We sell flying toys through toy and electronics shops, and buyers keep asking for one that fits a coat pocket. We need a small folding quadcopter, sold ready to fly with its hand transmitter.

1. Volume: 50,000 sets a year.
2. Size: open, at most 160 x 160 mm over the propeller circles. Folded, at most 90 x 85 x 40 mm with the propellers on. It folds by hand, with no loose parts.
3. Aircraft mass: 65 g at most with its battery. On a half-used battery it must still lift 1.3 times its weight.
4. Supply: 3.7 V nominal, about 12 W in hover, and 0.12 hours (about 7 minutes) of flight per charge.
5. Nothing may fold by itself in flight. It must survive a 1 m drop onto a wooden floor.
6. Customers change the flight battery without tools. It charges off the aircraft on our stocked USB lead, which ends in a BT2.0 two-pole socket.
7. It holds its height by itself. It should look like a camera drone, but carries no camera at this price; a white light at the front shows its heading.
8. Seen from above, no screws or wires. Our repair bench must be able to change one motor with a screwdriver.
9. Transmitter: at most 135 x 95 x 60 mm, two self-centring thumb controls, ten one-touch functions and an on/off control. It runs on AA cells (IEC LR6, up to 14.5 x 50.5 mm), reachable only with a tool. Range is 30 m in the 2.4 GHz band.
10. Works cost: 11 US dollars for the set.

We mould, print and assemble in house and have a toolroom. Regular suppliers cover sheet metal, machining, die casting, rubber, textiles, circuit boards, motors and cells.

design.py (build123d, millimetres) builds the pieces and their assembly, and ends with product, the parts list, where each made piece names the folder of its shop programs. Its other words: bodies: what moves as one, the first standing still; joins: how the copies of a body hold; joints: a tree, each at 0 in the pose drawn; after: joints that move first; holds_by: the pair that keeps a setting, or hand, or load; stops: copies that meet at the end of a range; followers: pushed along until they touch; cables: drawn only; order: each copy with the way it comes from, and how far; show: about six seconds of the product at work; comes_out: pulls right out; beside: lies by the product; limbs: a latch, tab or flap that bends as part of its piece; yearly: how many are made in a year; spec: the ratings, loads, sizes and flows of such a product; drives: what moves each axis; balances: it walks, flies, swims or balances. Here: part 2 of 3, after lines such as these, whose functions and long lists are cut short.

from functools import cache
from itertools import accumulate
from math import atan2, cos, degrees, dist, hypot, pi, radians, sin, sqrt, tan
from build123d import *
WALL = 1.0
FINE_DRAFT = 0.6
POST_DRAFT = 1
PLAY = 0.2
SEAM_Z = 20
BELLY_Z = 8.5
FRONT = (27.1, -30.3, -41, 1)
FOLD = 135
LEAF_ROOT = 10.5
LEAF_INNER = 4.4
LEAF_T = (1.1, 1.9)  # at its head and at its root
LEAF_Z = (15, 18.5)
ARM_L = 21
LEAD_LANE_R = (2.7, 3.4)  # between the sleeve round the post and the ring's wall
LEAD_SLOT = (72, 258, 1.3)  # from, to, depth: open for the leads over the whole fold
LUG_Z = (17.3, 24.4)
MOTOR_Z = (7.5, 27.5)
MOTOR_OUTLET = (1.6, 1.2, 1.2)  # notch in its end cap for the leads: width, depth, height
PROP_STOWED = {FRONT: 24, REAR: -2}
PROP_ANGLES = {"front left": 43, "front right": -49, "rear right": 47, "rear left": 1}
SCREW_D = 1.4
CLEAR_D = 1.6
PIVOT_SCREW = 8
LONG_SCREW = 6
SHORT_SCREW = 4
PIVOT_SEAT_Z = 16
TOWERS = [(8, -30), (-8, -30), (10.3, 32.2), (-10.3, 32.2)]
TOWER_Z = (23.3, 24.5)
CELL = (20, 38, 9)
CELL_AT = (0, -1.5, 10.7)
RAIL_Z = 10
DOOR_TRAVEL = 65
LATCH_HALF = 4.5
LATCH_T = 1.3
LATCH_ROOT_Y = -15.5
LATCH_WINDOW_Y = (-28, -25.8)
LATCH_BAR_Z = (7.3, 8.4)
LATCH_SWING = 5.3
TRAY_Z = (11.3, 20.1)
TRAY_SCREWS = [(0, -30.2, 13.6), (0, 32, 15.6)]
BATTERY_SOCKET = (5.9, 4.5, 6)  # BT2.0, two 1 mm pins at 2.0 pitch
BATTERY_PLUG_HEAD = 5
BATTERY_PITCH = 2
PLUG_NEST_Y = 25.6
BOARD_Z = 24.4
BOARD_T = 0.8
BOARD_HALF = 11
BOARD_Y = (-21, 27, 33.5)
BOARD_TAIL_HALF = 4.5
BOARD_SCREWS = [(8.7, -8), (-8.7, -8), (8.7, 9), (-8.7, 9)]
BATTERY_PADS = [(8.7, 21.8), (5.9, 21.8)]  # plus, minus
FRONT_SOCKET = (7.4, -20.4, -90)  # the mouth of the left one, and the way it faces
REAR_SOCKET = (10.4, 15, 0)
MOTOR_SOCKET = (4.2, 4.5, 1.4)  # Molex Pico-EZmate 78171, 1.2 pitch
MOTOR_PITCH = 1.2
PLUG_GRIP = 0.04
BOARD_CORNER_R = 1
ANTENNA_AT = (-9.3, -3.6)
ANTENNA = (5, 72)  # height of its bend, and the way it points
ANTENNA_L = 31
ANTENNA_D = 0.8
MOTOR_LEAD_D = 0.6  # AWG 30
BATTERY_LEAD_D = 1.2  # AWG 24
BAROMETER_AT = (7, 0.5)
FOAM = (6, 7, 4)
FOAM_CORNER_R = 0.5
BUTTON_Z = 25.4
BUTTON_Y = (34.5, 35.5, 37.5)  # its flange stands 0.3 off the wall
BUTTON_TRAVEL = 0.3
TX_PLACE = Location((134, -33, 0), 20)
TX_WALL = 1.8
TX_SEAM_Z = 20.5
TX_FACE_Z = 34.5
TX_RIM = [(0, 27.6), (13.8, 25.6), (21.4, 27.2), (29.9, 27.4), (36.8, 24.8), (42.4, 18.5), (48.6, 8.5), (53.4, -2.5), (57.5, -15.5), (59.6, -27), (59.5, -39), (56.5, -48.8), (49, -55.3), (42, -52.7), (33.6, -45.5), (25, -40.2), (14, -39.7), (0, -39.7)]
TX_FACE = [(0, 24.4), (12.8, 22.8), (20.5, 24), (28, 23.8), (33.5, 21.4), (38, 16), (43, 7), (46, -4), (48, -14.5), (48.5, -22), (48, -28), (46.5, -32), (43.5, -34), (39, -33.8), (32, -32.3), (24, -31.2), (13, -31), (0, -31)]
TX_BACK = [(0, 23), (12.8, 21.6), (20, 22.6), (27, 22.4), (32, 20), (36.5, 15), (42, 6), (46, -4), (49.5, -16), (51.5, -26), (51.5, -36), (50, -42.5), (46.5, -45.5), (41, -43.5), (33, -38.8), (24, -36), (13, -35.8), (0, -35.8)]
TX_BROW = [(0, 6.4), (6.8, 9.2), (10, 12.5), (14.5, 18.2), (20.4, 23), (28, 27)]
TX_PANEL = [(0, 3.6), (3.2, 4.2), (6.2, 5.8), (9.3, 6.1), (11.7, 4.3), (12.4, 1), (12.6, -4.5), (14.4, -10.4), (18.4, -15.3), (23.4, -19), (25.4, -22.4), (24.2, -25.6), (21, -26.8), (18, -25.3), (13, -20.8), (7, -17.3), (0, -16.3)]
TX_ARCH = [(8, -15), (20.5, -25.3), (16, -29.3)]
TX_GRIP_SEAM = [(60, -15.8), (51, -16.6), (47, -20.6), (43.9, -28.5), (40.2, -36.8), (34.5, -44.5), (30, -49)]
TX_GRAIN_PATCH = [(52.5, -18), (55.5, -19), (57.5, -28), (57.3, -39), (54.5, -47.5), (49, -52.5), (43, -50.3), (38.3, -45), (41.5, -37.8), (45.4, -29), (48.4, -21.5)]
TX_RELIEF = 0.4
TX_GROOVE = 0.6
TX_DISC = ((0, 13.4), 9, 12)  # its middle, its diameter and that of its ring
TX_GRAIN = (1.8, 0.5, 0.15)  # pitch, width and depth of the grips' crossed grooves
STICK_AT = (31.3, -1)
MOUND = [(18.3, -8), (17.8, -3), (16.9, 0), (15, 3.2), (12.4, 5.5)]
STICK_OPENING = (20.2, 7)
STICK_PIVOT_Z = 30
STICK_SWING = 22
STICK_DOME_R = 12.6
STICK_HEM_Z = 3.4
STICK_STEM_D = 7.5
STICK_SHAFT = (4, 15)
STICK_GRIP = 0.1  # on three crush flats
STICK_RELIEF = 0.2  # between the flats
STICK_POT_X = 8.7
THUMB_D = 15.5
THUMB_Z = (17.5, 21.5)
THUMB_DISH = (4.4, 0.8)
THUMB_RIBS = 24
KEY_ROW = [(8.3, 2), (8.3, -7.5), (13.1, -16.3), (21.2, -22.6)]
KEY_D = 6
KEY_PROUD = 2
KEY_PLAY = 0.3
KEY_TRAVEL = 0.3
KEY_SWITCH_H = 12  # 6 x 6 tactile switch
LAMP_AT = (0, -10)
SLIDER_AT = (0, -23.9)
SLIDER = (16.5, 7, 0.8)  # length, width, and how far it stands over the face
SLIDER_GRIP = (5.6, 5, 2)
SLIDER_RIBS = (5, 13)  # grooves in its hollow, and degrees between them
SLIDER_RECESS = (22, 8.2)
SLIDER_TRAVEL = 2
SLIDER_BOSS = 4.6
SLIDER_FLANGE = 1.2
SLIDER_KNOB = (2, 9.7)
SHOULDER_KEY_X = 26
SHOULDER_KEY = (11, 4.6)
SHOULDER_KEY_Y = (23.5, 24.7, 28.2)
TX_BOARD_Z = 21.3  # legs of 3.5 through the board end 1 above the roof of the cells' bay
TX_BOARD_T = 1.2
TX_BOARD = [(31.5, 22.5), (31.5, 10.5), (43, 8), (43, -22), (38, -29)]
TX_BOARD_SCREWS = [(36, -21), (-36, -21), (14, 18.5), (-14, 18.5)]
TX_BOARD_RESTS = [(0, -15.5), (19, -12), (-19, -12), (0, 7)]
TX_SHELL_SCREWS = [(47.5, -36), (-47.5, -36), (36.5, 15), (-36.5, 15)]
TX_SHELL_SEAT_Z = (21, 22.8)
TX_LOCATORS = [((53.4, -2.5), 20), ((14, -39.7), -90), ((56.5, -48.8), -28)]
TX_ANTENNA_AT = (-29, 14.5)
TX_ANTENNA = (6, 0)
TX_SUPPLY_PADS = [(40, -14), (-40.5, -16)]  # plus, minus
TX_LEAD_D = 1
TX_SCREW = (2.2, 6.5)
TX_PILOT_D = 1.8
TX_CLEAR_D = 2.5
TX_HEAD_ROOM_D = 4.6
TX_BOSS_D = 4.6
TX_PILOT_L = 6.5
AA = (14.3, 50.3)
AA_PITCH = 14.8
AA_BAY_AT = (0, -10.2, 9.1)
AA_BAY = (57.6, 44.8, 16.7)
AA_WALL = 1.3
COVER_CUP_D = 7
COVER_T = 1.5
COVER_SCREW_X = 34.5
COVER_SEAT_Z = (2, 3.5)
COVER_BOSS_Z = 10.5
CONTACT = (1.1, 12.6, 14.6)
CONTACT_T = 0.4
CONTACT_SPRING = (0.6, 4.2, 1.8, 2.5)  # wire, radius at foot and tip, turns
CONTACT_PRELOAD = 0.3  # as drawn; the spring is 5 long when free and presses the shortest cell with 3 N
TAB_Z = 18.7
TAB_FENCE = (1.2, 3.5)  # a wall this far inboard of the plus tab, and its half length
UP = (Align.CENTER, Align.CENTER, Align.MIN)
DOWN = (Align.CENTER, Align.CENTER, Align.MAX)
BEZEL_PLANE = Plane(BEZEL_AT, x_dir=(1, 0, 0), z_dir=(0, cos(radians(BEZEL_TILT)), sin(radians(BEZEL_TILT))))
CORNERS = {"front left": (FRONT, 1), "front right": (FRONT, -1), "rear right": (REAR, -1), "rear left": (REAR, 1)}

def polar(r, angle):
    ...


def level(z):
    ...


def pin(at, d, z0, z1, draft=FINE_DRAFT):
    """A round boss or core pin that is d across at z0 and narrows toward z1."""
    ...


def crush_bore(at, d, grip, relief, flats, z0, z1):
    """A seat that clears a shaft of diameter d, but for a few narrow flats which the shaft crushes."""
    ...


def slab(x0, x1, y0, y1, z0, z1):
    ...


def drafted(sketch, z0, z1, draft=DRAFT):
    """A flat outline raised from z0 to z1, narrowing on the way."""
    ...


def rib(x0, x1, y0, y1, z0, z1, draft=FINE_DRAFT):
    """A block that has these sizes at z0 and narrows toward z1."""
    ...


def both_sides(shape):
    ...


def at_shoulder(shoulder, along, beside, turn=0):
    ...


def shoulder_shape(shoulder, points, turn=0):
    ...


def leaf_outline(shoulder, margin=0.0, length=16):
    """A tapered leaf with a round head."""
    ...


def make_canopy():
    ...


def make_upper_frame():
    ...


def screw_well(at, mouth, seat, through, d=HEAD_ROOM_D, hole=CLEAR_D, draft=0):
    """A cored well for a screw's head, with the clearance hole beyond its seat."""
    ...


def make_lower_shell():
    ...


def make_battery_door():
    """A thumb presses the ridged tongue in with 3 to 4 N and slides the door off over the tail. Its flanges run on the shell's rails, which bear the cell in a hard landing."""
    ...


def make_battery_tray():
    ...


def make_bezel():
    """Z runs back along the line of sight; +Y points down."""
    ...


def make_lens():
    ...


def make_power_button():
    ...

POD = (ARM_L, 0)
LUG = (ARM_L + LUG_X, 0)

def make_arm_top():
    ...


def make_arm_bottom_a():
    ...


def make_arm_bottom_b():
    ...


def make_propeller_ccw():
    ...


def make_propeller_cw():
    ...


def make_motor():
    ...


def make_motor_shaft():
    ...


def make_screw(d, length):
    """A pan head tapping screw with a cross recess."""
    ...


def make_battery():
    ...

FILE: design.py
def make_socket(width, depth, height):
    """A shrouded two-pole socket with its mouth toward +Z and a key slot in one wall."""
    with BuildPart() as socket:
        Box(width, depth, height, align=UP)
        with Locations((0, 0, height)):
            Box(width - 0.8, depth - 0.8, height - 2, align=DOWN, mode=Mode.SUBTRACT)
            with Locations((0, depth / 2, 0)):
                Box(1.2, 2, height - 2.5, align=DOWN, mode=Mode.SUBTRACT)
    return socket.part


def make_plug(width, depth, height, head):
    """The keyed plug for that socket, in the socket's coordinates."""
    with BuildPart() as plug:
        with Locations((0, 0, 2)):
            Box(width - 0.8 + PLUG_GRIP, depth - 0.8 + PLUG_GRIP, height - 2, align=UP)
        with Locations((0, 0, height)):
            Box(width, depth - 0.6, head, align=UP)
            with Locations((0, depth / 2 - 0.3, 0)):
                Box(1.1, 0.6, height - 2.7, align=DOWN)
    return plug.part


def motor_plug_shape(grip, top):
    """A flat plug with a key on one corner; its leads leave toward +X, at x = 0."""
    width, length, height = MOTOR_SOCKET
    half = width / 2 - 0.4 + grip / 2
    return slab(0.8 - length - grip / 2, grip / 2 - 0.4, -half, half, 0.3, top).fuse(slab(-1, 0, -MOTOR_PITCH, MOTOR_PITCH, 0.3, top), slab(0.4 - length, 1 - length, 0.5, half, 0.3, top))


def make_motor_socket():
    """A low header that its plug is pressed into from above."""
    width, length, height = MOTOR_SOCKET
    with BuildPart() as socket:
        Box(length, width, height, align=(Align.MAX, Align.CENTER, Align.MIN))
        add(motor_plug_shape(0, height), mode=Mode.SUBTRACT)
    return socket.part


def make_motor_plug():
    with BuildPart() as plug:
        add(motor_plug_shape(PLUG_GRIP, MOTOR_SOCKET[2] + 0.15))
    return plug.part


def make_power_switch():
    """A side-push tactile switch; the plunger's tip is at y = 0."""
    with BuildPart() as switch:
        add(slab(-2.35, 2.35, -4.5, -1, 0, 1.65))
        add(slab(-1.35, 1.35, -2.4, -1, 0.2, 1.45), mode=Mode.SUBTRACT)
    return switch.part


def make_power_plunger():
    with BuildPart() as plunger:
        add(slab(-1.3, 1.3, -2.4 + BUTTON_TRAVEL, 0, 0.25, 1.4))
    return plunger.part


def make_antenna(rise, way):
    """A quarter wave of insulated wire for 2.4 GHz, bent over above its pad."""
    bend = 2
    with BuildPart() as wire:
        with BuildLine(Plane((0, 0, 0), x_dir=polar(1, way), z_dir=polar(1, way - 90))) as path:
            FilletPolyline((0, 0), (0, rise), (ANTENNA_L - rise + bend * (2 - pi / 2), rise), radius=bend)
        with BuildSketch():
            Circle(ANTENNA_D / 2)
        sweep(path=path.line)
    return wire.part


def flight_board_outline():
    front, waist, tail = BOARD_Y
    half = [(BOARD_HALF, front), (BOARD_HALF, waist), (BOARD_TAIL_HALF, waist), (BOARD_TAIL_HALF, tail)]
    return half + [(-x, y) for x, y in reversed(half)]


def bare_board(outline, holes, thickness):
    with BuildPart() as board:
        with BuildSketch() as sketch:
            Polygon(*outline, align=None)
            fillet(sketch.vertices(), BOARD_CORNER_R)
            for at, d in holes:
                with Locations(at):
                    Circle(d / 2, mode=Mode.SUBTRACT)
        extrude(amount=thickness, dir=(0, 0, 1))
    return board.part


def make_flight_board():
    return bare_board(flight_board_outline(), [(at, CLEAR_D) for at in BOARD_SCREWS], BOARD_T)


def make_barometer_foam():
    with BuildPart() as foam:
        with BuildSketch():
            RectangleRounded(FOAM[0], FOAM[1], FOAM_CORNER_R)
        extrude(amount=FOAM[2])
    return foam.part


# ---------------------------------------------------------------- transmitter

STICKS = {"left": (-STICK_AT[0], STICK_AT[1]), "right": STICK_AT}
KEYS = [(side * x, y) for x, y in KEY_ROW for side in (-1, 1)]
TX_BOARD_TOP = TX_BOARD_Z + TX_BOARD_T
TX_CEILING = TX_FACE_Z - TX_WALL - 0.2
KEY_Z = TX_CEILING - KEY_PLAY
SLIDER_Z = TX_BOARD_TOP + SLIDER_KNOB[1]
CONTACT_X = AA_BAY[0] / 2 - CONTACT[0] - 0.17
COVER_SCREWS = [(side * COVER_SCREW_X, AA_BAY_AT[1]) for side in (1, -1)]


def mirrored(half):
    return half + [(-x, y) for x, y in reversed(half) if x]


def drawn_in(half, inset):
    """The same half outline, this much further in."""
    points = [Vector(-half[1][0], half[1][1]), *map(Vector, half), Vector(-half[-2][0], half[-2][1])]
    ways = [(after - before).normalized() for before, after in zip(points, points[2:])]
    return [(x + inset * way.Y, y - inset * way.X) for (x, y), way in zip(half, ways)]


@cache
def tx_body(front, inset=0.0):
    """One half of the transmitter: its rim rolls over into a flat face, and most gently at the grips."""
    rim, flat = drawn_in(TX_RIM, inset), drawn_in(TX_FACE if front else TX_BACK, 0.45 * inset)
    height = TX_FACE_Z - TX_SEAM_Z - inset * 1.1 if front else inset - TX_SEAM_Z
    path = mirrored(TX_RIM[1:])
    steps = [0, *accumulate(dist(a, b) for a, b in zip(path, path[1:]))]
    last = radians(80)
    with BuildPart() as body:
        for angle in (last * k / 5 for k in range(6)):
            rise = sin(angle) / sin(last)
            share = 0.08 * rise + 0.92 * (1 - cos(angle)) / (1 - cos(last))
            half = [(a[0] + share * (b[0] - a[0]), a[1] + share * (b[1] - a[1])) for a, b in zip(rim, flat)]
            with BuildSketch(level(TX_SEAM_Z + rise * height)):
                with BuildLine():
                    add(Edge.make_spline([Vector(p) for p in mirrored(half[1:])], parameters=steps))
                    ThreePointArc((-half[1][0], half[1][1]), (0, half[0][1]), half[1])
                make_face()
        loft()
    return body.part


def mound(at, inset=0.0):
    """The collar round a stick; with an inset, the room under it."""
    foot, *flank, top = [(r - inset * (1 - 0.13 * k), TX_FACE_Z + z - inset * (0.2 + 0.2 * k)) for k, (r, z) in enumerate(MOUND)]
    with BuildPart() as collar:
        with BuildSketch(Plane.XZ):
            with BuildLine():
                Spline(foot, *flank, top)
                Polyline(top, (0, top[1]), (0, foot[1]), foot)
            make_face()
        revolve(axis=Axis.Z)
    return collar.part.moved(Pos(*at))


def rounded_shape(points, radius):
    with BuildSketch() as shape:
        Polygon(*points, align=None)
        fillet(shape.vertices(), radius)
    return shape.sketch


def grip_seam():
    """The groove that sets off a grip."""
    with BuildSketch() as strip:
        with BuildLine():
            near = Spline(*TX_GRIP_SEAM)
            far = Spline(*[(x + 0.6 * TX_GROOVE, y - 0.9 * TX_GROOVE) for x, y in TX_GRIP_SEAM])
            Line(near @ 0, far @ 0)
            Line(near @ 1, far @ 1)
        make_face()
    return drafted(strip.sketch, TX_SEAM_Z + 0.5, TX_FACE_Z + 1, 0).cut(tx_body(True, TX_RELIEF))


def grip_grain():
    pitch, width, depth = TX_GRAIN
    with BuildSketch() as patch:
        with BuildLine():
            Spline(*TX_GRAIN_PATCH, periodic=True)
        make_face()
    box = patch.sketch.bounding_box()
    with BuildSketch() as grid:
        with Locations(box.center()):
            with GridLocations(pitch, 0, int(box.size.X / pitch), 1):
                Rectangle(width, box.size.Y)
            with GridLocations(0, pitch, 1, int(box.size.Y / pitch)):
                Rectangle(box.size.X, width)
        add(patch.sketch, mode=Mode.INTERSECT)
    return drafted(grid.sketch, TX_SEAM_Z + 1, TX_FACE_Z + 1, 0).cut(tx_body(True, depth))


def shoulder_key_shape(margin, y0, y1):
    with BuildPart() as shape:
        with BuildSketch(Plane.XZ.offset(-y0)):
            RectangleRounded(SHOULDER_KEY[0] + 2 * margin, SHOULDER_KEY[1] + 2 * margin, 1.2 + margin)
        extrude(amount=y0 - y1)
    return shape.part


def shoulder_key_holes(margin=PLAY):
    return both_sides(shoulder_key_shape(margin, SHOULDER_KEY_Y[0], SHOULDER_KEY_Y[2] + 1).moved(Pos(SHOULDER_KEY_X, 0, TX_SEAM_Z)))


@cache
def make_transmitter_front():
    face, (disc_at, disc_d, ring_d) = TX_FACE_Z, TX_DISC
    inside = tx_body(True, TX_WALL / 2).fuse(*(mound(at, TX_WALL / 2) for at in STICKS.values()))
    with BuildPart() as shell:
        add([tx_body(True)] + [mound(at) for at in STICKS.values()])
        add(both_sides(grip_seam()), mode=Mode.SUBTRACT)
        with BuildSketch(level(face - TX_RELIEF)):  # sunk brow with its ring and disc, and the arch round the slider
            with BuildLine():
                brow = Spline(*[(-x, y) for x, y in TX_BROW[:0:-1]], *TX_BROW)
                Line(brow @ 0, brow @ 1)
            make_face()
            with Locations(disc_at):
                Circle(ring_d / 2, mode=Mode.SUBTRACT)
                Circle(disc_d / 2 + TX_GROOVE)
                Circle(disc_d / 2, mode=Mode.SUBTRACT)
            add(rounded_shape(mirrored(TX_ARCH), 2.5))
        extrude(amount=1, mode=Mode.SUBTRACT)
        with BuildSketch(level(face - TX_RELIEF)):  # raised key panel
            with BuildLine():
                Spline(*mirrored(TX_PANEL), periodic=True)
            make_face()
        extrude(amount=2 * TX_RELIEF, dir=(0, 0, 1))
        with BuildSketch(level(face - 2 * TX_RELIEF)):
            with Locations(SLIDER_AT):
                SlotOverall(*SLIDER_RECESS)
        extrude(amount=1, mode=Mode.SUBTRACT)
        add([tx_body(True, TX_WALL)] + [mound(at, TX_WALL) for at in STICKS.values()], mode=Mode.SUBTRACT)
        add([pin(at, TX_BOSS_D + 0.4, face + 3, TX_SHELL_SEAT_Z[1]) & inside for at in TX_SHELL_SCREWS])
        add([pin(at, TX_PILOT_D, TX_SHELL_SEAT_Z[1], face - 4) for at in TX_SHELL_SCREWS], mode=Mode.SUBTRACT)
        with BuildSketch(level(TX_CEILING - 0.2)):
            with Locations(*STICKS.values()):
                RectangleRounded(STICK_OPENING[0], STICK_OPENING[0], STICK_OPENING[1])
            with Locations(*KEYS):
                Circle(KEY_D / 2 + PLAY)
            with Locations(LAMP_AT):
                Circle(1.7)
            with Locations(SLIDER_AT):
                SlotOverall(SLIDER[0] + SLIDER_TRAVEL + 3 * PLAY, SLIDER[1] + 2 * PLAY)
        extrude(amount=10, mode=Mode.SUBTRACT)
        add(pin(LAMP_AT, 5.4, face + TX_RELIEF, face + TX_RELIEF - 1, 45), mode=Mode.SUBTRACT)
        add(shoulder_key_holes(), mode=Mode.SUBTRACT)
        add(both_sides(grip_grain()), mode=Mode.SUBTRACT)
    return shell.part


def aa_bay(inset):
    """The room for the cells; with a negative inset, its walls and roof."""
    with BuildSketch() as outline:
        with Locations(AA_BAY_AT[:2]):
            RectangleRounded(AA_BAY[0] - 2 * inset, AA_BAY[1] - 2 * inset, 0.5 - inset)
    return drafted(outline.sketch, 0, AA_BAY[2] - inset, FINE_DRAFT)


def cover_outline(margin):
    with BuildSketch() as outline:
        with Locations(AA_BAY_AT[:2]):
            RectangleRounded(AA_BAY[0] + 2 * (1.2 - margin), AA_BAY[1] + 2 * (1.2 - margin), 2 - margin)
            SlotCenterToCenter(2 * COVER_SCREW_X, COVER_CUP_D + 2 * (PLAY - margin))
    return outline.sketch


def tab_y(side):
    """The plus tab stands at the right rear corner of the bay, away from the sticks' grounded legs; the minus tab at the left front one."""
    return AA_BAY_AT[1] - side * AA_PITCH


def contact_holders(side):
    """Lips at one end of the bay, behind which its two contacts slide in."""
    end, middle, top = side * AA_BAY[0] / 2, AA_BAY_AT[1], AA_BAY[2] + 0.3
    lip = (end - side * (CONTACT[0] + 0.2), end - side * (CONTACT[0] + 1.5))
    split, edge = middle - side * AA_PITCH / 2, AA_BAY[1] / 2
    spans = [(middle - edge - 0.3, middle - edge + 2.6), (split - 2.4, split + 2.4), (middle + edge - 2.6, middle + edge + 0.3)]
    gap = (AA_PITCH - CONTACT[1]) / 2 - 0.05
    webs = [(middle - edge - 0.3, middle - 1.5 * AA_PITCH + gap), (split - gap, split + gap), (middle + 1.5 * AA_PITCH - gap, middle + edge + 0.3)]
    return [rib(*lip, *span, top, COVER_T + 0.1, 0.55) for span in spans] + [rib(lip[0] - side * 0.5, end + side * 0.5, *web, top, COVER_T + 0.1, 0.55) for web in webs]


@cache
def make_transmitter_back():
    inside, seat = tx_body(False, TX_WALL / 2), TX_SHELL_SEAT_Z
    with BuildPart() as shell:
        add(tx_body(False))
        add(tx_body(False, TX_WALL), mode=Mode.SUBTRACT)
        add([aa_bay(-AA_WALL), drafted(cover_outline(-AA_WALL), 1, COVER_T + AA_WALL, 0) & inside])
        add([pin(at, COVER_CUP_D + 3.2, 1, COVER_SEAT_Z[1] + AA_WALL) for at in COVER_SCREWS] + [pin(at, TX_BOSS_D, 1, COVER_BOSS_Z) for at in COVER_SCREWS])
        add([pin(at, TX_BOSS_D + 0.8, 1, TX_BOARD_Z) for at in TX_BOARD_SCREWS] + [pin(at, 2.4, AA_BAY[2] + 0.5, TX_BOARD_Z) for at in TX_BOARD_RESTS])
        add([pin(at, TX_HEAD_ROOM_D + 3.2, 0, seat[1]).cut(slab(-70, 70, -70, 70, -1, TX_SEAM_Z - 1).cut(inside)) for at in TX_SHELL_SCREWS])
        add([tab for at, angle in TX_LOCATORS for tab in both_sides(tx_locator(at, angle))])
        add([aa_bay(0), drafted(cover_outline(0), 0, COVER_T, 0)] + [pin(at, COVER_CUP_D + 2 * PLAY, 0, COVER_SEAT_Z[1], 0) for at in COVER_SCREWS], mode=Mode.SUBTRACT)
        add(contact_holders(1) + contact_holders(-1))
        add([screw_well(at, -0.5, *seat, TX_HEAD_ROOM_D, TX_CLEAR_D) for at in TX_SHELL_SCREWS], mode=Mode.SUBTRACT)
        add([pin(at, TX_PILOT_D, COVER_SEAT_Z[1], COVER_BOSS_Z - 1.2, 0) for at in COVER_SCREWS] + [pin(at, TX_PILOT_D, TX_BOARD_Z, TX_BOARD_Z - TX_PILOT_L) for at in TX_BOARD_SCREWS], mode=Mode.SUBTRACT)
        add([pin(at, TX_BOSS_D - 1.6, -0.5, TX_BOARD_Z - TX_PILOT_L - TX_WALL) for at in TX_BOARD_SCREWS], mode=Mode.SUBTRACT)  # the tall bosses are cored from outside
        add([slab(side * (AA_BAY[0] / 2 - 0.2), side * (AA_BAY[0] / 2 - CONTACT[0] - 0.2), tab_y(side) - 1.5, tab_y(side) + 1.5, AA_BAY[2] - 1, TX_BOARD_Z) for side in (1, -1)], mode=Mode.SUBTRACT)
        gap, half = TAB_FENCE
        add(rib(CONTACT_X - gap - 1.1, CONTACT_X - gap, tab_y(1) - half, tab_y(1) + half, AA_BAY[2] + 0.5, TX_BOARD_Z - 0.3))
        add(shoulder_key_holes(), mode=Mode.SUBTRACT)
    return shell.part


def tx_locator(at, angle):
    """A rib on the back shell's wall that reaches up inside the front shell; at is a point of the rim."""
    place = Location(at, angle)
    foot = (place * rib(-TX_WALL - 2.2, -0.5, -0.7, 0.7, 2, TX_SEAM_Z - 0.2)) & tx_body(False, TX_WALL / 2)
    return foot.fuse(place * rib(-TX_WALL - 2, -TX_WALL - PLAY, -0.5, 0.5, TX_SEAM_Z - 1, TX_SEAM_Z + 1.5))


@cache
def make_cell_cover():
    with BuildPart() as cover:
        add(drafted(cover_outline(PLAY), COVER_T, 0, 0))
        add([pin(at, COVER_CUP_D, 1, COVER_SEAT_Z[1], 0) for at in COVER_SCREWS])
        add([screw_well(at, 0, *COVER_SEAT_Z, TX_HEAD_ROOM_D, TX_CLEAR_D) for at in COVER_SCREWS], mode=Mode.SUBTRACT)
    return cover.part


@cache
def make_stick_cap():
    """The origin is the stick's pivot."""
    outer, inner, stem, bore = STICK_DOME_R, STICK_DOME_R - 1.3, STICK_STEM_D / 2, STICK_SHAFT[0] / 2 - STICK_RELIEF
    rim, (under, top), (dish_r, dish), hem = THUMB_D / 2, THUMB_Z, THUMB_DISH, STICK_HEM_Z
    mouth = (bore + 0.6, sqrt(inner**2 - (bore + 0.6) ** 2))
    with BuildPart() as cap:
        with BuildSketch(Plane.XZ):
            with BuildLine():
                RadiusArc((sqrt(outer**2 - hem**2), hem), (stem, sqrt(outer**2 - stem**2)), -outer)
                RadiusArc((sqrt(inner**2 - hem**2), hem), mouth, -inner)
                Line((sqrt(outer**2 - hem**2), hem), (sqrt(inner**2 - hem**2), hem))
                Polyline((stem, sqrt(outer**2 - stem**2)), (stem, under), (rim - 0.6, under + 0.5), (rim, under + 1.2), (rim - 0.1, top - 1.6))
                ThreePointArc((rim - 0.1, top - 1.6), (rim - 1.4, top - 0.5), (dish_r, top))
                TangentArc((0, top - dish), (dish_r, top), tangent=(1, 0))
                Polyline((0, top - dish), (0, top - dish - 1.5), (bore - 0.3, top - dish - 1.5), (bore - 0.2, STICK_SHAFT[1]), (bore, STICK_SHAFT[1]), (bore, inner + 0.9), mouth)
            make_face()
        revolve(axis=Axis.Z)
        add(crush_bore((0, 0), STICK_SHAFT[0], STICK_GRIP, STICK_RELIEF, 3, inner - 1, STICK_SHAFT[1]), mode=Mode.SUBTRACT)
        with BuildPart(mode=Mode.PRIVATE) as groove:
            with BuildSketch(Plane.XZ):
                Polygon((dish_r + 0.3, top - 0.3), (rim - 1.5, top - 0.8), (rim + 0.2, top - 2), (rim + 0.2, top + 1), (dish_r + 0.3, top + 1), align=None)
            extrude(amount=0.22, both=True)
        with PolarLocations(0, THUMB_RIBS):
            add(groove.part, mode=Mode.SUBTRACT)
    return cap.part


@cache
def make_key():
    """The origin is the top of the flange, which keeps it in the shell; the key lies on its switch."""
    top = TX_FACE_Z + KEY_PROUD - KEY_Z
    with BuildPart() as key:
        add([pin((0, 0), KEY_D, 0, top, POST_DRAFT), pin((0, 0), KEY_D + 1.8, 0, -1.2, 0)])
        fillet(key.edges().sort_by(Axis.Z)[-1], 0.6)
        add(pin((0, 0), 3.4, top, top - 0.3, 60), mode=Mode.SUBTRACT)
        add(pin((0, 0), 3.8, -1.2, TX_BOARD_TOP + KEY_SWITCH_H - KEY_Z, POST_DRAFT), mode=Mode.SUBTRACT)
    return key.part


@cache
def make_shoulder_key():
    inner, flange, face = SHOULDER_KEY_Y
    with BuildPart() as key:
        add(shoulder_key_shape(0, flange, face))
        fillet(key.faces().sort_by(Axis.Y)[-1].edges(), 0.7)
        add(shoulder_key_shape(0.9, inner, flange))
        add(both_sides(slab(2, SHOULDER_KEY[0] / 2 - 1.2, inner, face - 1.8, -1.1, 1.1)), mode=Mode.SUBTRACT)
    return key.part


@cache
def make_slider():
    """The origin is the top of the flange, which keeps it in the shell, and the floor of the socket that lies on the switch's knob."""
    length, width, proud = SLIDER
    top, half = TX_FACE_Z + proud - SLIDER_Z, (SLIDER_KNOB[0] + PLAY) / 2
    with BuildPart() as slider:
        with BuildSketch():
            SlotOverall(length, width)
        extrude(amount=top, taper=FINE_DRAFT)
        fillet(slider.faces().sort_by(Axis.Z)[-1].edges(), 0.6)
        with BuildSketch(level(top)):
            Rectangle(*SLIDER_GRIP[:2])
        extrude(amount=SLIDER_GRIP[2], taper=5)
        with BuildSketch(Plane.XZ):  # hollow for the thumb
            with Locations((0, top + SLIDER_GRIP[2] + 2.6)):
                Circle(3.2)
                with PolarLocations(3.2, SLIDER_RIBS[0], -90 - SLIDER_RIBS[1] * (SLIDER_RIBS[0] - 1) / 2, SLIDER_RIBS[0] * SLIDER_RIBS[1], rotate=False):
                    RegularPolygon(0.22, 4)
        extrude(amount=width, both=True, mode=Mode.SUBTRACT)
        with BuildSketch():  # flange
            SlotOverall(length + 2 * SLIDER_FLANGE, width + 2 * SLIDER_FLANGE)
        extrude(amount=-SLIDER_FLANGE)
        add(rib(-SLIDER_BOSS / 2, SLIDER_BOSS / 2, -SLIDER_BOSS / 2, SLIDER_BOSS / 2, 0, -2.8))  # socket
        add([slab(-half, half, -half, half, -2.8, 0), pin((0, 0), 1.6, 0, top - 0.5), *both_sides(pin(((length - width) / 2, 0), width - 2.6, -SLIDER_FLANGE, top - 1.3))], mode=Mode.SUBTRACT)
    return slider.part


def make_transmitter_board():
    return bare_board(mirrored(TX_BOARD), [(at, TX_CLEAR_D) for at in TX_BOARD_SCREWS], TX_BOARD_T)


def make_stick_module():
    """A two-axis thumb stick with its two potentiometers; the origin is its pivot."""
    foot = TX_BOARD_TOP - STICK_PIVOT_Z
    with BuildPart() as module:
        add([slab(-6.5, 6.5, -6.5, 6.5, foot, 3), slab(6.5, STICK_POT_X + 1, -4.5, 4.5, foot, 2), slab(-4.5, 4.5, 6.5, STICK_POT_X + 1, foot, 2)])
        add(slab(-5, 5, -5, 5, 1, 3), mode=Mode.SUBTRACT)
        Sphere(3.05, mode=Mode.SUBTRACT)
    return module.part


def make_stick_lever():
    with BuildPart() as lever:
        Sphere(3)
        Cylinder(STICK_SHAFT[0] / 2, STICK_SHAFT[1], align=UP)
        chamfer(lever.edges().sort_by(Axis.Z)[-1], 0.3)
    return lever.part


def make_key_switch():
    with BuildPart() as switch:
        Box(6, 6, 3.6, align=UP)
        add(pin((0, 0), 3.55, 3.6, 1.5, 0), mode=Mode.SUBTRACT)
    return switch.part


def make_key_plunger():
    with BuildPart() as plunger:
        add(pin((0, 0), 3.5, 1.5 + KEY_TRAVEL, KEY_SWITCH_H, 1))
    return plunger.part


def make_slide_switch():
    with BuildPart() as switch:
        Box(8.6, 4.3, 4.7, align=UP)
        add(slab(-(SLIDER_KNOB[0] + SLIDER_TRAVEL) / 2, (SLIDER_KNOB[0] + SLIDER_TRAVEL) / 2, -1.03, 1.03, 1.5, 4.7), mode=Mode.SUBTRACT)
    return switch.part


def make_slide_knob():
    with BuildPart() as knob:
        add(slab(-SLIDER_KNOB[0] / 2, SLIDER_KNOB[0] / 2, -1, 1, 1.5, SLIDER_KNOB[1]))
    return knob.part


def make_lamp():
    """A 3 mm LED on its spacer."""
    with BuildPart() as lamp:
        Cylinder(1.5, TX_FACE_Z - 0.6 - TX_BOARD_TOP, align=UP)
        fillet(lamp.edges().sort_by(Axis.Z)[-1], 1.3)
        Cylinder(1.9, 7, align=UP)
    return lamp.part


def make_aa_cell():
    with BuildPart() as cell:
        Cylinder(AA[0] / 2, AA[1] - 1.2, align=UP)
        chamfer(cell.edges().filter_by(GeomType.CIRCLE), 0.4)
        Cylinder(2.55, AA[1], align=UP)
    return cell.part


def contact_spring(reach):
    """A conical coil of two and a half turns; it is drawn a little into the cell that it presses."""
    wire, foot, tip, turns = CONTACT_SPRING
    height = reach + CONTACT_PRELOAD - wire / 2
    with BuildPart() as spring:
        with BuildLine() as coil:
            Helix(height / turns, height, foot, cone_angle=-degrees(atan2(foot - tip, height)))
        with BuildSketch(Plane(coil.line @ 0, z_dir=coil.line % 0)):
            Circle(wire / 2)
        sweep(is_frenet=True)
    return spring.part


def make_contact(poles, tab=False):
    """A slide-in cell contact that faces -X: a stud for each "+", a conical spring for each "-"."""
    depth, width, height = CONTACT
    span, reach = (len(poles) - 1) * AA_PITCH, CONTACT_X - AA[1] / 2
    half = (span + width) / 2
    with BuildPart() as contact:
        add(slab(0, depth, -half, half, -height / 2, height / 2))
        add(slab(CONTACT_T, depth, CONTACT_T - half, half - CONTACT_T, -height / 2, height / 2), mode=Mode.SUBTRACT)
        for k, pole in enumerate(poles):
            seat = Plane((0, k * AA_PITCH - span / 2, 0), z_dir=(-1, 0, 0))
            add(Solid.make_cone(2.2, 1.5, reach, seat) if pole == "+" else seat.location * contact_spring(reach))
        if tab:
            add(slab(0, CONTACT_T, -1.2, 1.2, 0, TAB_Z - AA_BAY_AT[2] + 0.5))
    return contact.part


# ---------------------------------------------------------------- where things stand

A_CORNERS, B_CORNERS = ("front left", "rear right"), ("front right", "rear left")
BOARD_TOP = BOARD_Z + BOARD_T
FLIP = Rot(180, 0, 0)


def corner_place(corner):
    (x, y, angle, way), side = CORNERS[corner]
    return Location((side * x, y, 0), 90 + side * (angle - 90))


def in_arm(corner, x, y, z=0):
    return (corner_place(corner) * Pos(x, y, z)).position


def fold_way(corner):
    shoulder, side = CORNERS[corner]
    return shoulder[3] * side


def socket_place(corner):
    """A motor's socket on the board, with X the way that the leads leave it."""
    shoulder, side = CORNERS[corner]
    x, y, facing = FRONT_SOCKET if shoulder == FRONT else REAR_SOCKET
    return Location((side * x, y, BOARD_TOP), 90 + side * (facing - 90))


def on_tx(x=0, y=0, z=0):
    return TX_PLACE * Pos(x, y, z)


def tx_way(x, y, z=0):
    return list(on_tx(x, y, z).position - TX_PLACE.position)


def cell_place(row):
    """Three cells in series, lying head to tail."""
    return on_tx(0, AA_BAY_AT[1] + row * AA_PITCH, AA_BAY_AT[2]) * Rot(0, 90 if row else -90, 0) * Pos(0, 0, -AA[1] / 2)


def contact_place(side, row):
    return on_tx(side * CONTACT_X, AA_BAY_AT[1] + row * AA_PITCH, AA_BAY_AT[2])


PLUGS_HALF = (BATTERY_SOCKET[2] + BATTERY_PLUG_HEAD) / 2

PLUGS_Z = CELL_AT[2] + BATTERY_SOCKET[0] / 2
BATTERY_SOCKET_PLACE = Plane((-PLUGS_HALF, PLUG_NEST_Y, PLUGS_Z), x_dir=(0, 0, 1), z_dir=(1, 0, 0)).location
SIDES = (1, -1)
OVER = Rot(0, 180, 0)


if __name__ == "__main__":
    pivot_screw, long_screw, short_screw = (make_screw(SCREW_D, length) for length in (PIVOT_SCREW, LONG_SCREW, SHORT_SCREW))
    motor, shaft = make_motor(), make_motor_shaft()
    motor_socket, motor_plug = make_motor_socket(), make_motor_plug()
    tx_screw, link = make_screw(*TX_SCREW), make_contact("-+")
    assembly = Compound(children=[
        Location() * make_lower_shell(),  # Lower shell-1
        Location() * make_upper_frame(),  # Upper frame-1
        Location() * make_canopy(),  # Canopy-1
        Location() * make_battery_door(),  # Battery door-1
        Location() * make_battery_tray(),  # Battery tray-1
        BEZEL_PLANE.location * make_bezel(),  # Bezel-1
        BEZEL_PLANE.location * make_lens(),  # Lens-1
        Location((0, BUTTON_Y[0], BUTTON_Z), (-90, 0, 0)) * make_power_button(),  # Power button-1
        *[corner_place(c) * make_arm_top() for c in CORNERS],  # Arm top
        *[corner_place(c) * make_arm_bottom_a() for c in A_CORNERS],  # Arm bottom A
        *[corner_place(c) * make_arm_bottom_b() for c in B_CORNERS],  # Arm bottom B
        *[corner_place(c) * Pos(*POD) * motor for c in CORNERS],  # Motor
        *[Pos(in_arm(c, *POD)) * shaft for c in CORNERS],  # Motor shaft
        *[Location(in_arm(c, *POD), PROP_ANGLES[c]) * make_propeller_cw() for c in A_CORNERS],  # Propeller CW
        *[Location(in_arm(c, *POD), PROP_ANGLES[c]) * make_propeller_ccw() for c in B_CORNERS],  # Propeller CCW
        Pos(0, 0, BOARD_Z) * make_flight_board(),  # Flight board-1
        Pos(*BAROMETER_AT, BOARD_TOP) * make_barometer_foam(),  # Barometer foam-1
        Pos(*ANTENNA_AT, BOARD_TOP) * make_antenna(*ANTENNA),  # Antenna-1
        Pos(0, BUTTON_Y[0], BOARD_TOP) * make_power_switch(),  # Power switch-1
        Pos(0, BUTTON_Y[0], BOARD_TOP) * make_power_plunger(),  # Power plunger-1
        *[socket_place(c) * motor_socket for c in CORNERS],  # Motor socket
        *[socket_place(c) * motor_plug for c in CORNERS],  # Motor plug
        BATTERY_SOCKET_PLACE * make_socket(*BATTERY_SOCKET),  # Battery socket-1
        BATTERY_SOCKET_PLACE * make_plug(*BATTERY_SOCKET, BATTERY_PLUG_HEAD),  # Battery plug-1
        Pos(*CELL_AT) * make_battery(),  # Battery-1
        *[Pos(in_arm(c, *LUG, LUG_Z[0])) * FLIP * long_screw for c in CORNERS],  # Pod screw
        *[Pos(in_arm(c, 0, 0, PIVOT_SEAT_Z)) * FLIP * pivot_screw for c in CORNERS],  # Pivot screw
        *[Pos(*at, TOWER_Z[0]) * FLIP * long_screw for at in TOWERS],  # Canopy screw
        *[Pos(x, y, z + WALL) * short_screw for x, y, z in TRAY_SCREWS],  # Tray screw
        *[Pos(*at, BOARD_TOP) * short_screw for at in BOARD_SCREWS],  # Board screw
        TX_PLACE * make_transmitter_back(),  # Transmitter back-1
        TX_PLACE * make_transmitter_front(),  # Transmitter front-1
        TX_PLACE * make_cell_cover(),  # Cell cover-1
        on_tx(z=TX_BOARD_Z) * make_transmitter_board(),  # Transmitter board-1
        *[on_tx(*at, STICK_PIVOT_Z) * make_stick_module() for at in STICKS.values()],  # Stick module
        *[on_tx(*at, STICK_PIVOT_Z) * make_stick_lever() for at in STICKS.values()],  # Stick lever
        *[on_tx(*at, STICK_PIVOT_Z) * make_stick_cap() for at in STICKS.values()],  # Stick cap
        *[on_tx(*at, TX_BOARD_TOP) * make_key_switch() for at in KEYS],  # Key switch
        *[on_tx(*at, TX_BOARD_TOP) * make_key_plunger() for at in KEYS],  # Key plunger
        *[on_tx(*at, KEY_Z) * make_key() for at in KEYS],  # Key
        *[on_tx(side * SHOULDER_KEY_X, SHOULDER_KEY_Y[0], TX_BOARD_Z) * OVER * make_power_switch() for side in SIDES],  # Shoulder switch
        *[on_tx(side * SHOULDER_KEY_X, SHOULDER_KEY_Y[0], TX_BOARD_Z) * OVER * make_power_plunger() for side in SIDES],  # Shoulder plunger
        *[on_tx(side * SHOULDER_KEY_X, 0, TX_SEAM_Z) * make_shoulder_key() for side in SIDES],  # Shoulder key
        on_tx(*SLIDER_AT, TX_BOARD_TOP) * make_slide_switch(),  # Slide switch-1
        on_tx(*SLIDER_AT, TX_BOARD_TOP) * make_slide_knob(),  # Slide knob-1
        on_tx(*SLIDER_AT, SLIDER_Z) * make_slider(),  # Slider-1
        on_tx(*LAMP_AT, TX_BOARD_TOP) * make_lamp(),  # Lamp-1
        on_tx(*TX_ANTENNA_AT, TX_BOARD_TOP) * make_antenna(*TX_ANTENNA),  # Transmitter antenna-1
        *[cell_place(row) * make_aa_cell() for row in (-1, 0, 1)],  # Cell
        contact_place(1, -1) * make_contact("+", tab=True),  # Plus contact-1
        contact_place(-1, 1) * Rot(0, 0, 180) * make_contact("-", tab=True),  # Minus contact-1
        contact_place(1, 0.5) * link,  # Link contact-1
        contact_place(-1, -0.5) * OVER * link,  # Link contact-2
        *[on_tx(*at, TX_BOARD_TOP) * tx_screw for at in TX_BOARD_SCREWS],  # Transmitter board screw
        *[on_tx(*at, TX_SHELL_SEAT_Z[0]) * FLIP * tx_screw for at in TX_SHELL_SCREWS],  # Shell screw
        *[on_tx(*at, COVER_SEAT_Z[0]) * FLIP * tx_screw for at in COVER_SCREWS],  # Cover screw
    ])


# ---------------------------------------------------------------- the product

DARK, BLACK, ORANGE = "#333336 plastic", "#141416 plastic", "#f47a20 plastic"
Z_UP, Z_DOWN = [0, 0, 1], [0, 0, -1]
NUMBER = {corner: k for k, corner in enumerate(CORNERS, 1)}
ARM_BOTTOM = {c: f"Arm bottom {kind}-{k}" for kind, corners in (("A", A_CORNERS), ("B", B_CORNERS)) for k, c in enumerate(corners, 1)}
PROPELLER = {c: f"Propeller {kind}-{k}" for kind, corners in (("CW", A_CORNERS), ("CCW", B_CORNERS)) for k, c in enumerate(corners, 1)}
MOTOR = "coreless brushed motor 720, 3.7 V 1.7 A, 13000 rpm/V, 0.75 ohm, 1 mm shaft"  # two of the four are its clockwise version and two its anticlockwise one
POWER_SWITCH = "side-push tactile switch 4.7 x 3.5, 12 V 50 mA"
STICK = "two-axis thumb stick module with centring springs and two 10k potentiometers"
KEY_SWITCH = "tactile switch 6 x 6 x 12 with return dome, 12 V 50 mA"
SLIDE_SWITCH = "slide switch SS12D07, SPDT with detent and a 5 mm knob, 30 V 0.3 A"


def copies(name, count):
    return [f"{name}-{k}" for k in range(1, count + 1)]


def made(name, material, finish):
    return {name: {"folder": name.lower().replace(" ", "_"), "material": material, "finish": finish}}


def bought(name, what, material, finish, grams, **more):
    return {name: {"bought": what, "material": material, "finish": finish, "grams": grams, **more}}


def tapping(names, d, length):
    return {name: {"bought": f"TAPPING {d}x{length}", "finish": "blackened steel"} for name in names}


def put(names, way, travel):
    return {"put": names if isinstance(names, list) else [names], "from": list(way), "travel": travel}


def stowed(corner):
    """The rotor's angle at which its blades lie beside the body once the arm is folded."""
    slant = -fold_way(corner) * PROP_STOWED[CORNERS[corner][0]]
    turn = corner_place(corner).orientation.Z + slant - PROP_ANGLES[corner]
    return round(((turn + 90) % 180 - 90) * (-1 if corner in A_CORNERS else 1))


def detent(corner):
    shoulder, side = CORNERS[corner]
    box = (leaf_outline(shoulder) & shoulder_shape(shoulder, [(0, 0), (LEAF_ROOT - 2.1, 0), (LEAF_ROOT - 2.1, 9), (0, 9)], FOLD)).bounding_box()
    xs, root = sorted((side * box.min.X, side * box.max.X)), at_shoulder(shoulder, LEAF_ROOT - 0.6, LEAF_INNER + LEAF_T[1] / 2, FOLD)
    return {"name": f"{corner} detent", "of": "Lower shell-1", "box": [[xs[0] - 0.02, box.min.Y - 0.02, LEAF_Z[0] - 0.05], [xs[1] + 0.02, box.max.Y + 0.02, LEAF_Z[1] + 0.05]],
            "at": [side * root.X, root.Y, sum(LEAF_Z) / 2], "axis": [0, 0, -fold_way(corner)], "range": [0, 6.3]}


def motor_lead(corner, pole):
    """From the can's end cap up the duct, along the arm and round the sleeve; then through the shoulder to its plug, with more slack than the 7 that folding winds onto the sleeve."""
    (shoulder, side), way, z = CORNERS[corner], fold_way(corner), SEAM_Z - LEAD_SLOT[2] / 2
    lane = pole * way
    off, duct, hug, bend, outlet = (MOTOR_LEAD_D / 2 + 0.02) * lane, ARM_L - 4.6, sum(LEAD_LANE_R) / 2, 3 * MOTOR_LEAD_D, MOTOR_Z[0] + MOTOR_OUTLET[2] / 2
    place = corner_place(corner)
    turn = Rot(0, 0, place.orientation.Z)

    def local(body, at, heading):
        return [body, list((place * Pos(at[0], way * at[1], at[2])).position), list((turn * Pos(heading[0], way * heading[1], heading[2])).position)]

    arm = [((duct + bend, off, outlet), (-1, 0, 0)), ((duct, off, outlet + bend), Z_UP), ((duct, off, z - bend), Z_UP), ((duct - bend, off, z), (-1, 0, 0)), ((4.8, -0.2, z + off), (-1, 0, 0))]
    arm += [(polar(hug, angle) + Vector(0, 0, z + off), polar(1, angle - 90)) for angle in (-26, -50, -74)]
    fork = [((0, -hug, z + off), (-1, 0, 0)), ((-4.8, -2.6, z + off), (-1, 0.1, 0)), ((-11.5, -2, LEAF_Z[0] + 1.4 + off), (-1, 0.1, 0))]
    plug = socket_place(corner) * Pos(0, -MOTOR_PITCH / 2 * pole, MOTOR_SOCKET[2] - 0.4)  # the plus lead, red or white, is on pin 1 of every plug
    if shoulder == FRONT:
        slack = [((12.7, -20 - off, 22), Z_UP), ((12.3, -19.6 - off, 27.8), (-0.15, 0, 1)), ((10 - off, -21.8 - off, 30.8 - off), (-1, -0.8, 0)), ((7.5 - lane * MOTOR_PITCH / 2, -23.4, 28.4), (-0.1, 0, -1))]
    else:
        slack = [((12.9, 23.5 - off, 22), Z_UP), ((12.4, 23 - off, 27.2), (-0.1, -0.2, 1)), ((12.1, 18.3, 30.8 - off), (0, -1, 0)), ((12.4, 15 + lane * MOTOR_PITCH / 2, 28.1), Z_DOWN)]
    body = [["airframe", [side * x, y, height], [side * u, v, w]] for (x, y, height), (u, v, w) in slack]
    colour = {(1, 1): "red", (1, -1): "blue", (-1, 1): "white", (-1, -1): "black"}[way, pole]
    through = [local(f"{corner} arm", tuple(at), tuple(heading)) for at, heading in arm] + [local("airframe", *p) for p in fork] + body + [["airframe", list(plug.position), list(-Plane(plug).x_dir)]]
    return {"d": MOTOR_LEAD_D, "finish": f"{colour} plastic", "through": through}


def battery_wire(pole, points):
    return {"d": BATTERY_LEAD_D, "finish": "red rubber" if pole > 0 else "black rubber", "through": [["airframe", list(at), list(way)] for at, way in points]}


def cell_lead(pole):
    """Along the cell's end and round into its plug."""
    end, z, bend = CELL_AT[1] + CELL[1] / 2, PLUGS_Z - pole * BATTERY_PITCH / 2, 3 * BATTERY_LEAD_D
    return battery_wire(pole, [((-4, end, z), (1, 0.55, 0)), ((PLUGS_HALF, PLUG_NEST_Y - 2 * bend, z), (1, 0, 0)), ((PLUGS_HALF + bend, PLUG_NEST_Y - bend, z), (0, 1, 0)), ((PLUGS_HALF, PLUG_NEST_Y, z), (-1, 0, 0))])


def socket_lead(pole, pad):
    """From the board through the tray's roof and across the bay. Drawn out, it holds the socket 11 below the belly, where both halves are gripped."""
    y, high, low = CELL_AT[1] + CELL[1] / 2 + 2.1, TRAY_Z[1] - 2.2 - 0.7 * pole, PLUGS_Z - pole * BATTERY_PITCH / 2
    return battery_wire(pole, [((*pad, BOARD_Z), Z_DOWN), ((pad[0] - 5 - 0.4 * pole, y, high), (-1, 0, 0)), ((-PLUGS_HALF, y, high), (-1, 0, 0)),
                               ((-PLUGS_HALF - 3.6, (y + PLUG_NEST_Y) / 2, (high + low) / 2), (0, PLUG_NEST_Y - y, low - high)), ((-PLUGS_HALF, PLUG_NEST_Y, low), (1, 0, 0))])


def arm_steps(corner):
    k = NUMBER[corner]
    return {"group": f"{corner} arm", "steps": [{"put": [ARM_BOTTOM[corner]]}, put([f"Motor-{k}", f"Motor shaft-{k}"], Z_UP, 12), put(f"Arm top-{k}", Z_UP, 15), put(f"Pod screw-{k}", Z_DOWN, 20)]}


def all_rotors(angle):
    return {f"{corner} rotor": angle for corner in CORNERS}


def supply_lead(side, pad):
    """From a contact's tab, down beside the bay and clear of the board's legs, and up into the transmitter's board."""
    tab, (x, y) = Vector(side * (CONTACT_X + CONTACT_T), tab_y(side), TAB_Z), pad
    points = [(tab, (side, 0, 0.1)), (tab + Vector(side * 8, -1.2, -2.5), (side, 0, -0.3)), (Vector(x + side * 1.2, y - side * 5, TAB_Z - 3.5), (0, side, 0)), (Vector(x, y, TX_BOARD_Z), Z_UP)]
    return {"d": TX_LEAD_D, "finish": "red plastic" if side > 0 else "black plastic", "through": [["airframe", list(on_tx(*at).position), tx_way(*way)] for at, way in points]}


def push_keys():
    """Name, cap, kind, number, place and way in of each of the transmitter's keys."""
    face = [(f"key {k}", "Key", "Key", k, on_tx(*at, KEY_Z), Z_DOWN) for k, at in enumerate(KEYS, 1)]
    return face + [(f"shoulder key {k}", "Shoulder key", "Shoulder", k, on_tx(side * SHOULDER_KEY_X, SHOULDER_KEY_Y[1], TX_SEAM_Z), tx_way(0, -1)) for k, side in enumerate(SIDES, 1)]


def unit_steps(fixed, moving, count, way):
    return [put([f"{fixed}-{k}", f"{moving}-{k}"], way, 5) for k in range(1, count + 1)]


product = {
    "name": "Folding mini quadcopter with transmitter",
    "yearly": 50000,
    "balances": True,
    "pieces": {
        **made("Lower shell", "ABS", DARK), **made("Upper frame", "ABS", DARK), **made("Canopy", "ABS", DARK),
        **made("Battery door", "ABS", DARK), **made("Battery tray", "ABS", DARK),
        **made("Bezel", "ABS", BLACK), **made("Lens", "PC", "clear"), **made("Power button", "PC", "clear"),
        **made("Arm top", "ABS", DARK), **made("Arm bottom A", "ABS", DARK), **made("Arm bottom B", "ABS", DARK),
        **made("Propeller CW", "PP", DARK), **made("Propeller CCW", "PP", DARK),
        **made("Flight board", "FR4", "green"), **made("Barometer foam", "foam", "black foam"),
        **bought("Motor", MOTOR, "steel", "nickel", 3.2), **bought("Motor shaft", MOTOR, "steel", "steel", 0.15),
        **bought("Battery", "LiPo pouch cell 902035, 3.7 V 500 mAh 25C, with protection board and thermistor", "lithium polymer", "aluminium", 13),
        **bought("Battery socket", "BT2.0 two-pole battery socket on a lead, 9 A", "PA6", "white plastic", 0.15),
        **bought("Battery plug", "BT2.0 keyed battery plug, 9 A", "PA6", "white plastic", 0.15),
        **bought("Motor socket", "Molex Pico-EZmate 78171 two-pole header, 1.2 pitch, 2.5 A", "PA6", "white plastic", 0.04),
        **bought("Motor plug", "Molex Pico-EZmate 78172 two-pole keyed plug, 1.2 pitch, 2.5 A on AWG 30", "PA6", "white plastic", 0.03),
        **bought("Power switch", POWER_SWITCH, "PA6", "steel", 0.05), **bought("Power plunger", POWER_SWITCH, "PA6", BLACK, 0.01),
        **bought("Antenna", "insulated antenna wire 0.8 x 31", "copper", "white plastic", 0.04),
        **tapping(("Pivot screw",), SCREW_D, PIVOT_SCREW), **tapping(("Pod screw", "Canopy screw"), SCREW_D, LONG_SCREW), **tapping(("Tray screw", "Board screw"), SCREW_D, SHORT_SCREW),
        **made("Transmitter front", "ABS", BLACK), **made("Transmitter back", "ABS", BLACK), **made("Cell cover", "ABS", BLACK),
        **made("Stick cap", "ABS", ORANGE), **made("Key", "ABS", ORANGE), **made("Slider", "ABS", ORANGE), **made("Shoulder key", "ABS", BLACK),
        **made("Transmitter board", "FR4", "green"),
        **bought("Stick module", STICK, "PA6", "steel", 3.5), **bought("Stick lever", STICK, "PA6", BLACK, 0.4),
        **bought("Key switch", KEY_SWITCH, "PA6", BLACK, 0.2), **bought("Key plunger", KEY_SWITCH, "PA6", BLACK, 0.1),
        **bought("Shoulder switch", POWER_SWITCH, "PA6", "steel", 0.05), **bought("Shoulder plunger", POWER_SWITCH, "PA6", BLACK, 0.01),
        **bought("Slide switch", SLIDE_SWITCH, "PA6", "steel", 0.4), **bought("Slide knob", SLIDE_SWITCH, "PA6", BLACK, 0.04),
        **bought("Lamp", "red LED 3 mm on a spacer, 2 V 5 mA", "PC", "#8a1512 plastic", 0.15),
        **bought("Transmitter antenna", "insulated antenna wire 0.8 x 31", "copper", "white plastic", 0.04),
        "Cell": {"bought": "CELL AA", "grams": 23},
        **bought("Plus contact", "slide-in AA cell contact with stud and solder tab", "spring steel", "nickel", 0.6),
        **bought("Minus contact", "slide-in AA cell contact with spring and solder tab", "spring steel", "nickel", 0.7, flexible=True),
        **bought("Link contact", "slide-in double AA cell contact with stud and spring", "spring steel", "nickel", 1.4, flexible=True),
        **tapping(("Transmitter board screw", "Shell screw", "Cover screw"), *TX_SCREW),
    },
    "bodies": {
        "airframe": ["Lower shell-1"],
        **{f"{c} arm": [ARM_BOTTOM[c], f"Arm top-{k}", f"Motor-{k}", f"Pod screw-{k}"] for c, k in NUMBER.items()},
        **{f"{c} rotor": [PROPELLER[c], f"Motor shaft-{k}"] for c, k in NUMBER.items()},
        "door": ["Battery door-1"],
        "button": ["Power button-1", "Power plunger-1"],
        **{name: [f"{cap}-{k}", f"{kind} plunger-{k}"] for name, cap, kind, k, place, way in push_keys()},
        "slider": ["Slider-1", "Slide knob-1"],
        **{f"{side} stick": [f"Stick cap-{k}", f"Stick lever-{k}"] for k, side in enumerate(STICKS, 1)},
    },
    "joins": [
        ["Lens-1", "Bezel-1", "glue"],
        ["Barometer foam-1", "Flight board-1", "glue"],  # by two strips, clear of the sensor's port; it shades the sensor and seals nothing
        *[[part, "Flight board-1", "solder"] for part in ["Power switch-1", "Antenna-1", *copies("Motor socket", 4)]],
        ["Battery plug-1", "Battery socket-1", "press"],  # the plugs hold by their contacts' friction and are pulled by hand
        *[[f"Motor plug-{k}", f"Motor socket-{k}", "press"] for k in NUMBER.values()],
        *[[f"Motor-{k}", half, "press"] for c, k in NUMBER.items() for half in (f"Arm top-{k}", ARM_BOTTOM[c])],
        *[[PROPELLER[c], f"Motor shaft-{k}", "press"] for c, k in NUMBER.items()],
        *[[part, "Transmitter board-1", "solder"] for part in [*copies("Stick module", 2), *copies("Key switch", 8), *copies("Shoulder switch", 2), "Slide switch-1", "Lamp-1", "Transmitter antenna-1"]],
        *[[f"Stick cap-{k}", f"Stick lever-{k}", "press"] for k in (1, 2)],
    ],
    "joints": [
        *[{"name": f"{c} fold", "type": "hinge", "on": "airframe", "moves": f"{c} arm", "at": list(in_arm(c, 0, 0, SEAM_Z)), "axis": [0, 0, fold_way(c)], "range": [0, FOLD],
           "after": {f"{c} rotor": stowed(c)}, "holds_by": ["Lower shell-1", ARM_BOTTOM[c]]} for c in CORNERS],
        *[{"name": f"{c} rotor", "type": "hinge", "on": f"{c} arm", "moves": f"{c} rotor", "at": list(in_arm(c, *POD, MOTOR_Z[1])), "axis": Z_DOWN if c in A_CORNERS else Z_UP} for c in CORNERS],
        {"name": "door", "type": "slide", "on": "airframe", "moves": "door", "at": [0, 0, RAIL_Z], "axis": [0, 1, 0], "range": [0, DOOR_TRAVEL], "comes_out": True, "holds_by": ["latch", "Lower shell-1"]},
        {"name": "power", "type": "slide", "on": "airframe", "moves": "button", "at": [0, BUTTON_Y[0], BUTTON_Z], "axis": [0, -1, 0], "range": [0, BUTTON_TRAVEL], "holds_by": ["Power switch-1", "Power plunger-1"]},
        *[{"name": f"{side} stick", "type": "ball", "on": "airframe", "moves": f"{side} stick", "at": list(on_tx(*at, STICK_PIVOT_Z).position), "axis": Z_UP,
           "range": [-STICK_SWING, STICK_SWING], "holds_by": [f"Stick module-{k}", f"Stick lever-{k}"]} for k, (side, at) in enumerate(STICKS.items(), 1)],
        *[{"name": name, "type": "slide", "on": "airframe", "moves": name, "at": list(place.position), "axis": way, "range": [0, KEY_TRAVEL],
           "holds_by": [f"{kind} switch-{k}", f"{kind} plunger-{k}"]} for name, cap, kind, k, place, way in push_keys()],
        {"name": "slider", "type": "slide", "on": "airframe", "moves": "slider", "at": list(on_tx(*SLIDER_AT, TX_FACE_Z).position), "axis": tx_way(1, 0),
         "range": [-SLIDER_TRAVEL / 2, SLIDER_TRAVEL / 2], "holds_by": ["Slide switch-1", "Slide knob-1"]},
    ],
    "limbs": [
        *[detent(c) for c in CORNERS],
        {"name": "latch", "of": "Battery door-1", "box": [[-LATCH_HALF - 0.3, LATCH_WINDOW_Y[0], LATCH_BAR_Z[0]], [LATCH_HALF + 0.3, LATCH_ROOT_Y - 0.2, RAIL_Z + 1]],
         "at": [0, LATCH_ROOT_Y, BELLY_Z + LATCH_T / 2], "axis": [-1, 0, 0], "range": [0, LATCH_SWING]},
    ],
    "followers": [
        *[{"joint": f"{c} detent", "between": [f"{c} detent", ARM_BOTTOM[c]], "toward": -1} for c in CORNERS],
        {"joint": "latch", "between": ["latch", "Lower shell-1"], "toward": -1},
    ],
    "stops": [
        *[{"joint": f"{c} fold", "at": end, "between": [f"Arm top-{k}", "Upper frame-1"]} for c, k in NUMBER.items() for end in (0, FOLD)],
        *[{"joint": f"{c} fold", "at": 0, "between": [ARM_BOTTOM[c], "Lower shell-1"]} for c in CORNERS],
        {"joint": "door", "at": 0, "between": ["Battery door-1", "Lower shell-1"]},
        {"joint": "power", "at": BUTTON_TRAVEL, "between": ["Power plunger-1", "Power switch-1"]},
        *[{"joint": name, "at": KEY_TRAVEL, "between": [f"{kind} plunger-{k}", f"{kind} switch-{k}"]} for name, cap, kind, k, place, way in push_keys()],
        *[{"joint": "slider", "at": side * SLIDER_TRAVEL / 2, "between": ["Slide knob-1", "Slide switch-1"]} for side in SIDES],
    ],
    # The aircraft weighs 56 g. Hover takes 0.78 mN m at 17,100 rpm and 1.2 A, and leaves 1.1 W in each winding, which warms it by 30 to 40 K.
    # With warm windings, 0.08 ohm in the cell and 0.12 in each branch, full throttle lifts 96 g on a full cell (22,400 rpm, 1.9 A) and 81 g at 3.7 V (20,600 rpm, 1.65 A).
    "drives": [{"joint": f"{c} rotor", "by": [f"Motor-{k}", f"Motor shaft-{k}"], "rated": 0.0009, "peak": 0.0013, "speed": 20600 * 6} for c, k in NUMBER.items()],
    # Aircraft rails and what hangs on them:
    #   VBAT, 3.7 V, 3.4 A in hover and 8.8 A at most: pouch cell with its own protection, its lead and plug (9 A), the socket's lead (two wires of 1.2 mm) to J1, the board's planes.
    #   Each motor, 2.2 A at most: low-side transistor Q1 to Q4 (5 A) with a flywheel diode, socket J2 to J5 (2.5 A; pin 1 VBAT, pin 2 the transistor), two leads of 0.6 mm through its hinge.
    #   U1 reads a 20 milliohm shunt under each transistor: it ramps a motor up within that current, and stops all four when one stays at it for 0.3 s (a blocked rotor).
    #   3.0 V, 60 mA: regulator U5 feeds controller U1, inertial sensor U2, barometer U3 and radio U4 with its wire antenna, all on the board.
    #   The power button carries only the 50 microamperes that turn U5 on, and U1 then holds it on; with U5 off, pull-downs hold all four gates low.
    # Transmitter rails:
    #   4.5 V, 120 mA with the buzzer: three AA cells, two leads of 1 mm, diode D3 against reversed cells, fuse F1, slide switch SW1; transistor Q1 drives the buzzer.
    #   3.0 V, 40 mA: regulator U3 feeds controller U1, radio U2, the sticks' four potentiometers and the lamp; each key pulls an input of U1 low.
    # Steadying, height hold, the current limit and the stop command are the work of both controllers' firmware, which is no part of this design
    "cables": [
        *[motor_lead(c, pole) for c in CORNERS for pole in (1, -1)],
        *[cell_lead(pole) for pole in (1, -1)],
        *[socket_lead(pole, pad) for pole, pad in zip((1, -1), BATTERY_PADS)],
        *[supply_lead(side, pad) for side, pad in zip(SIDES, TX_SUPPLY_PADS)],
    ],
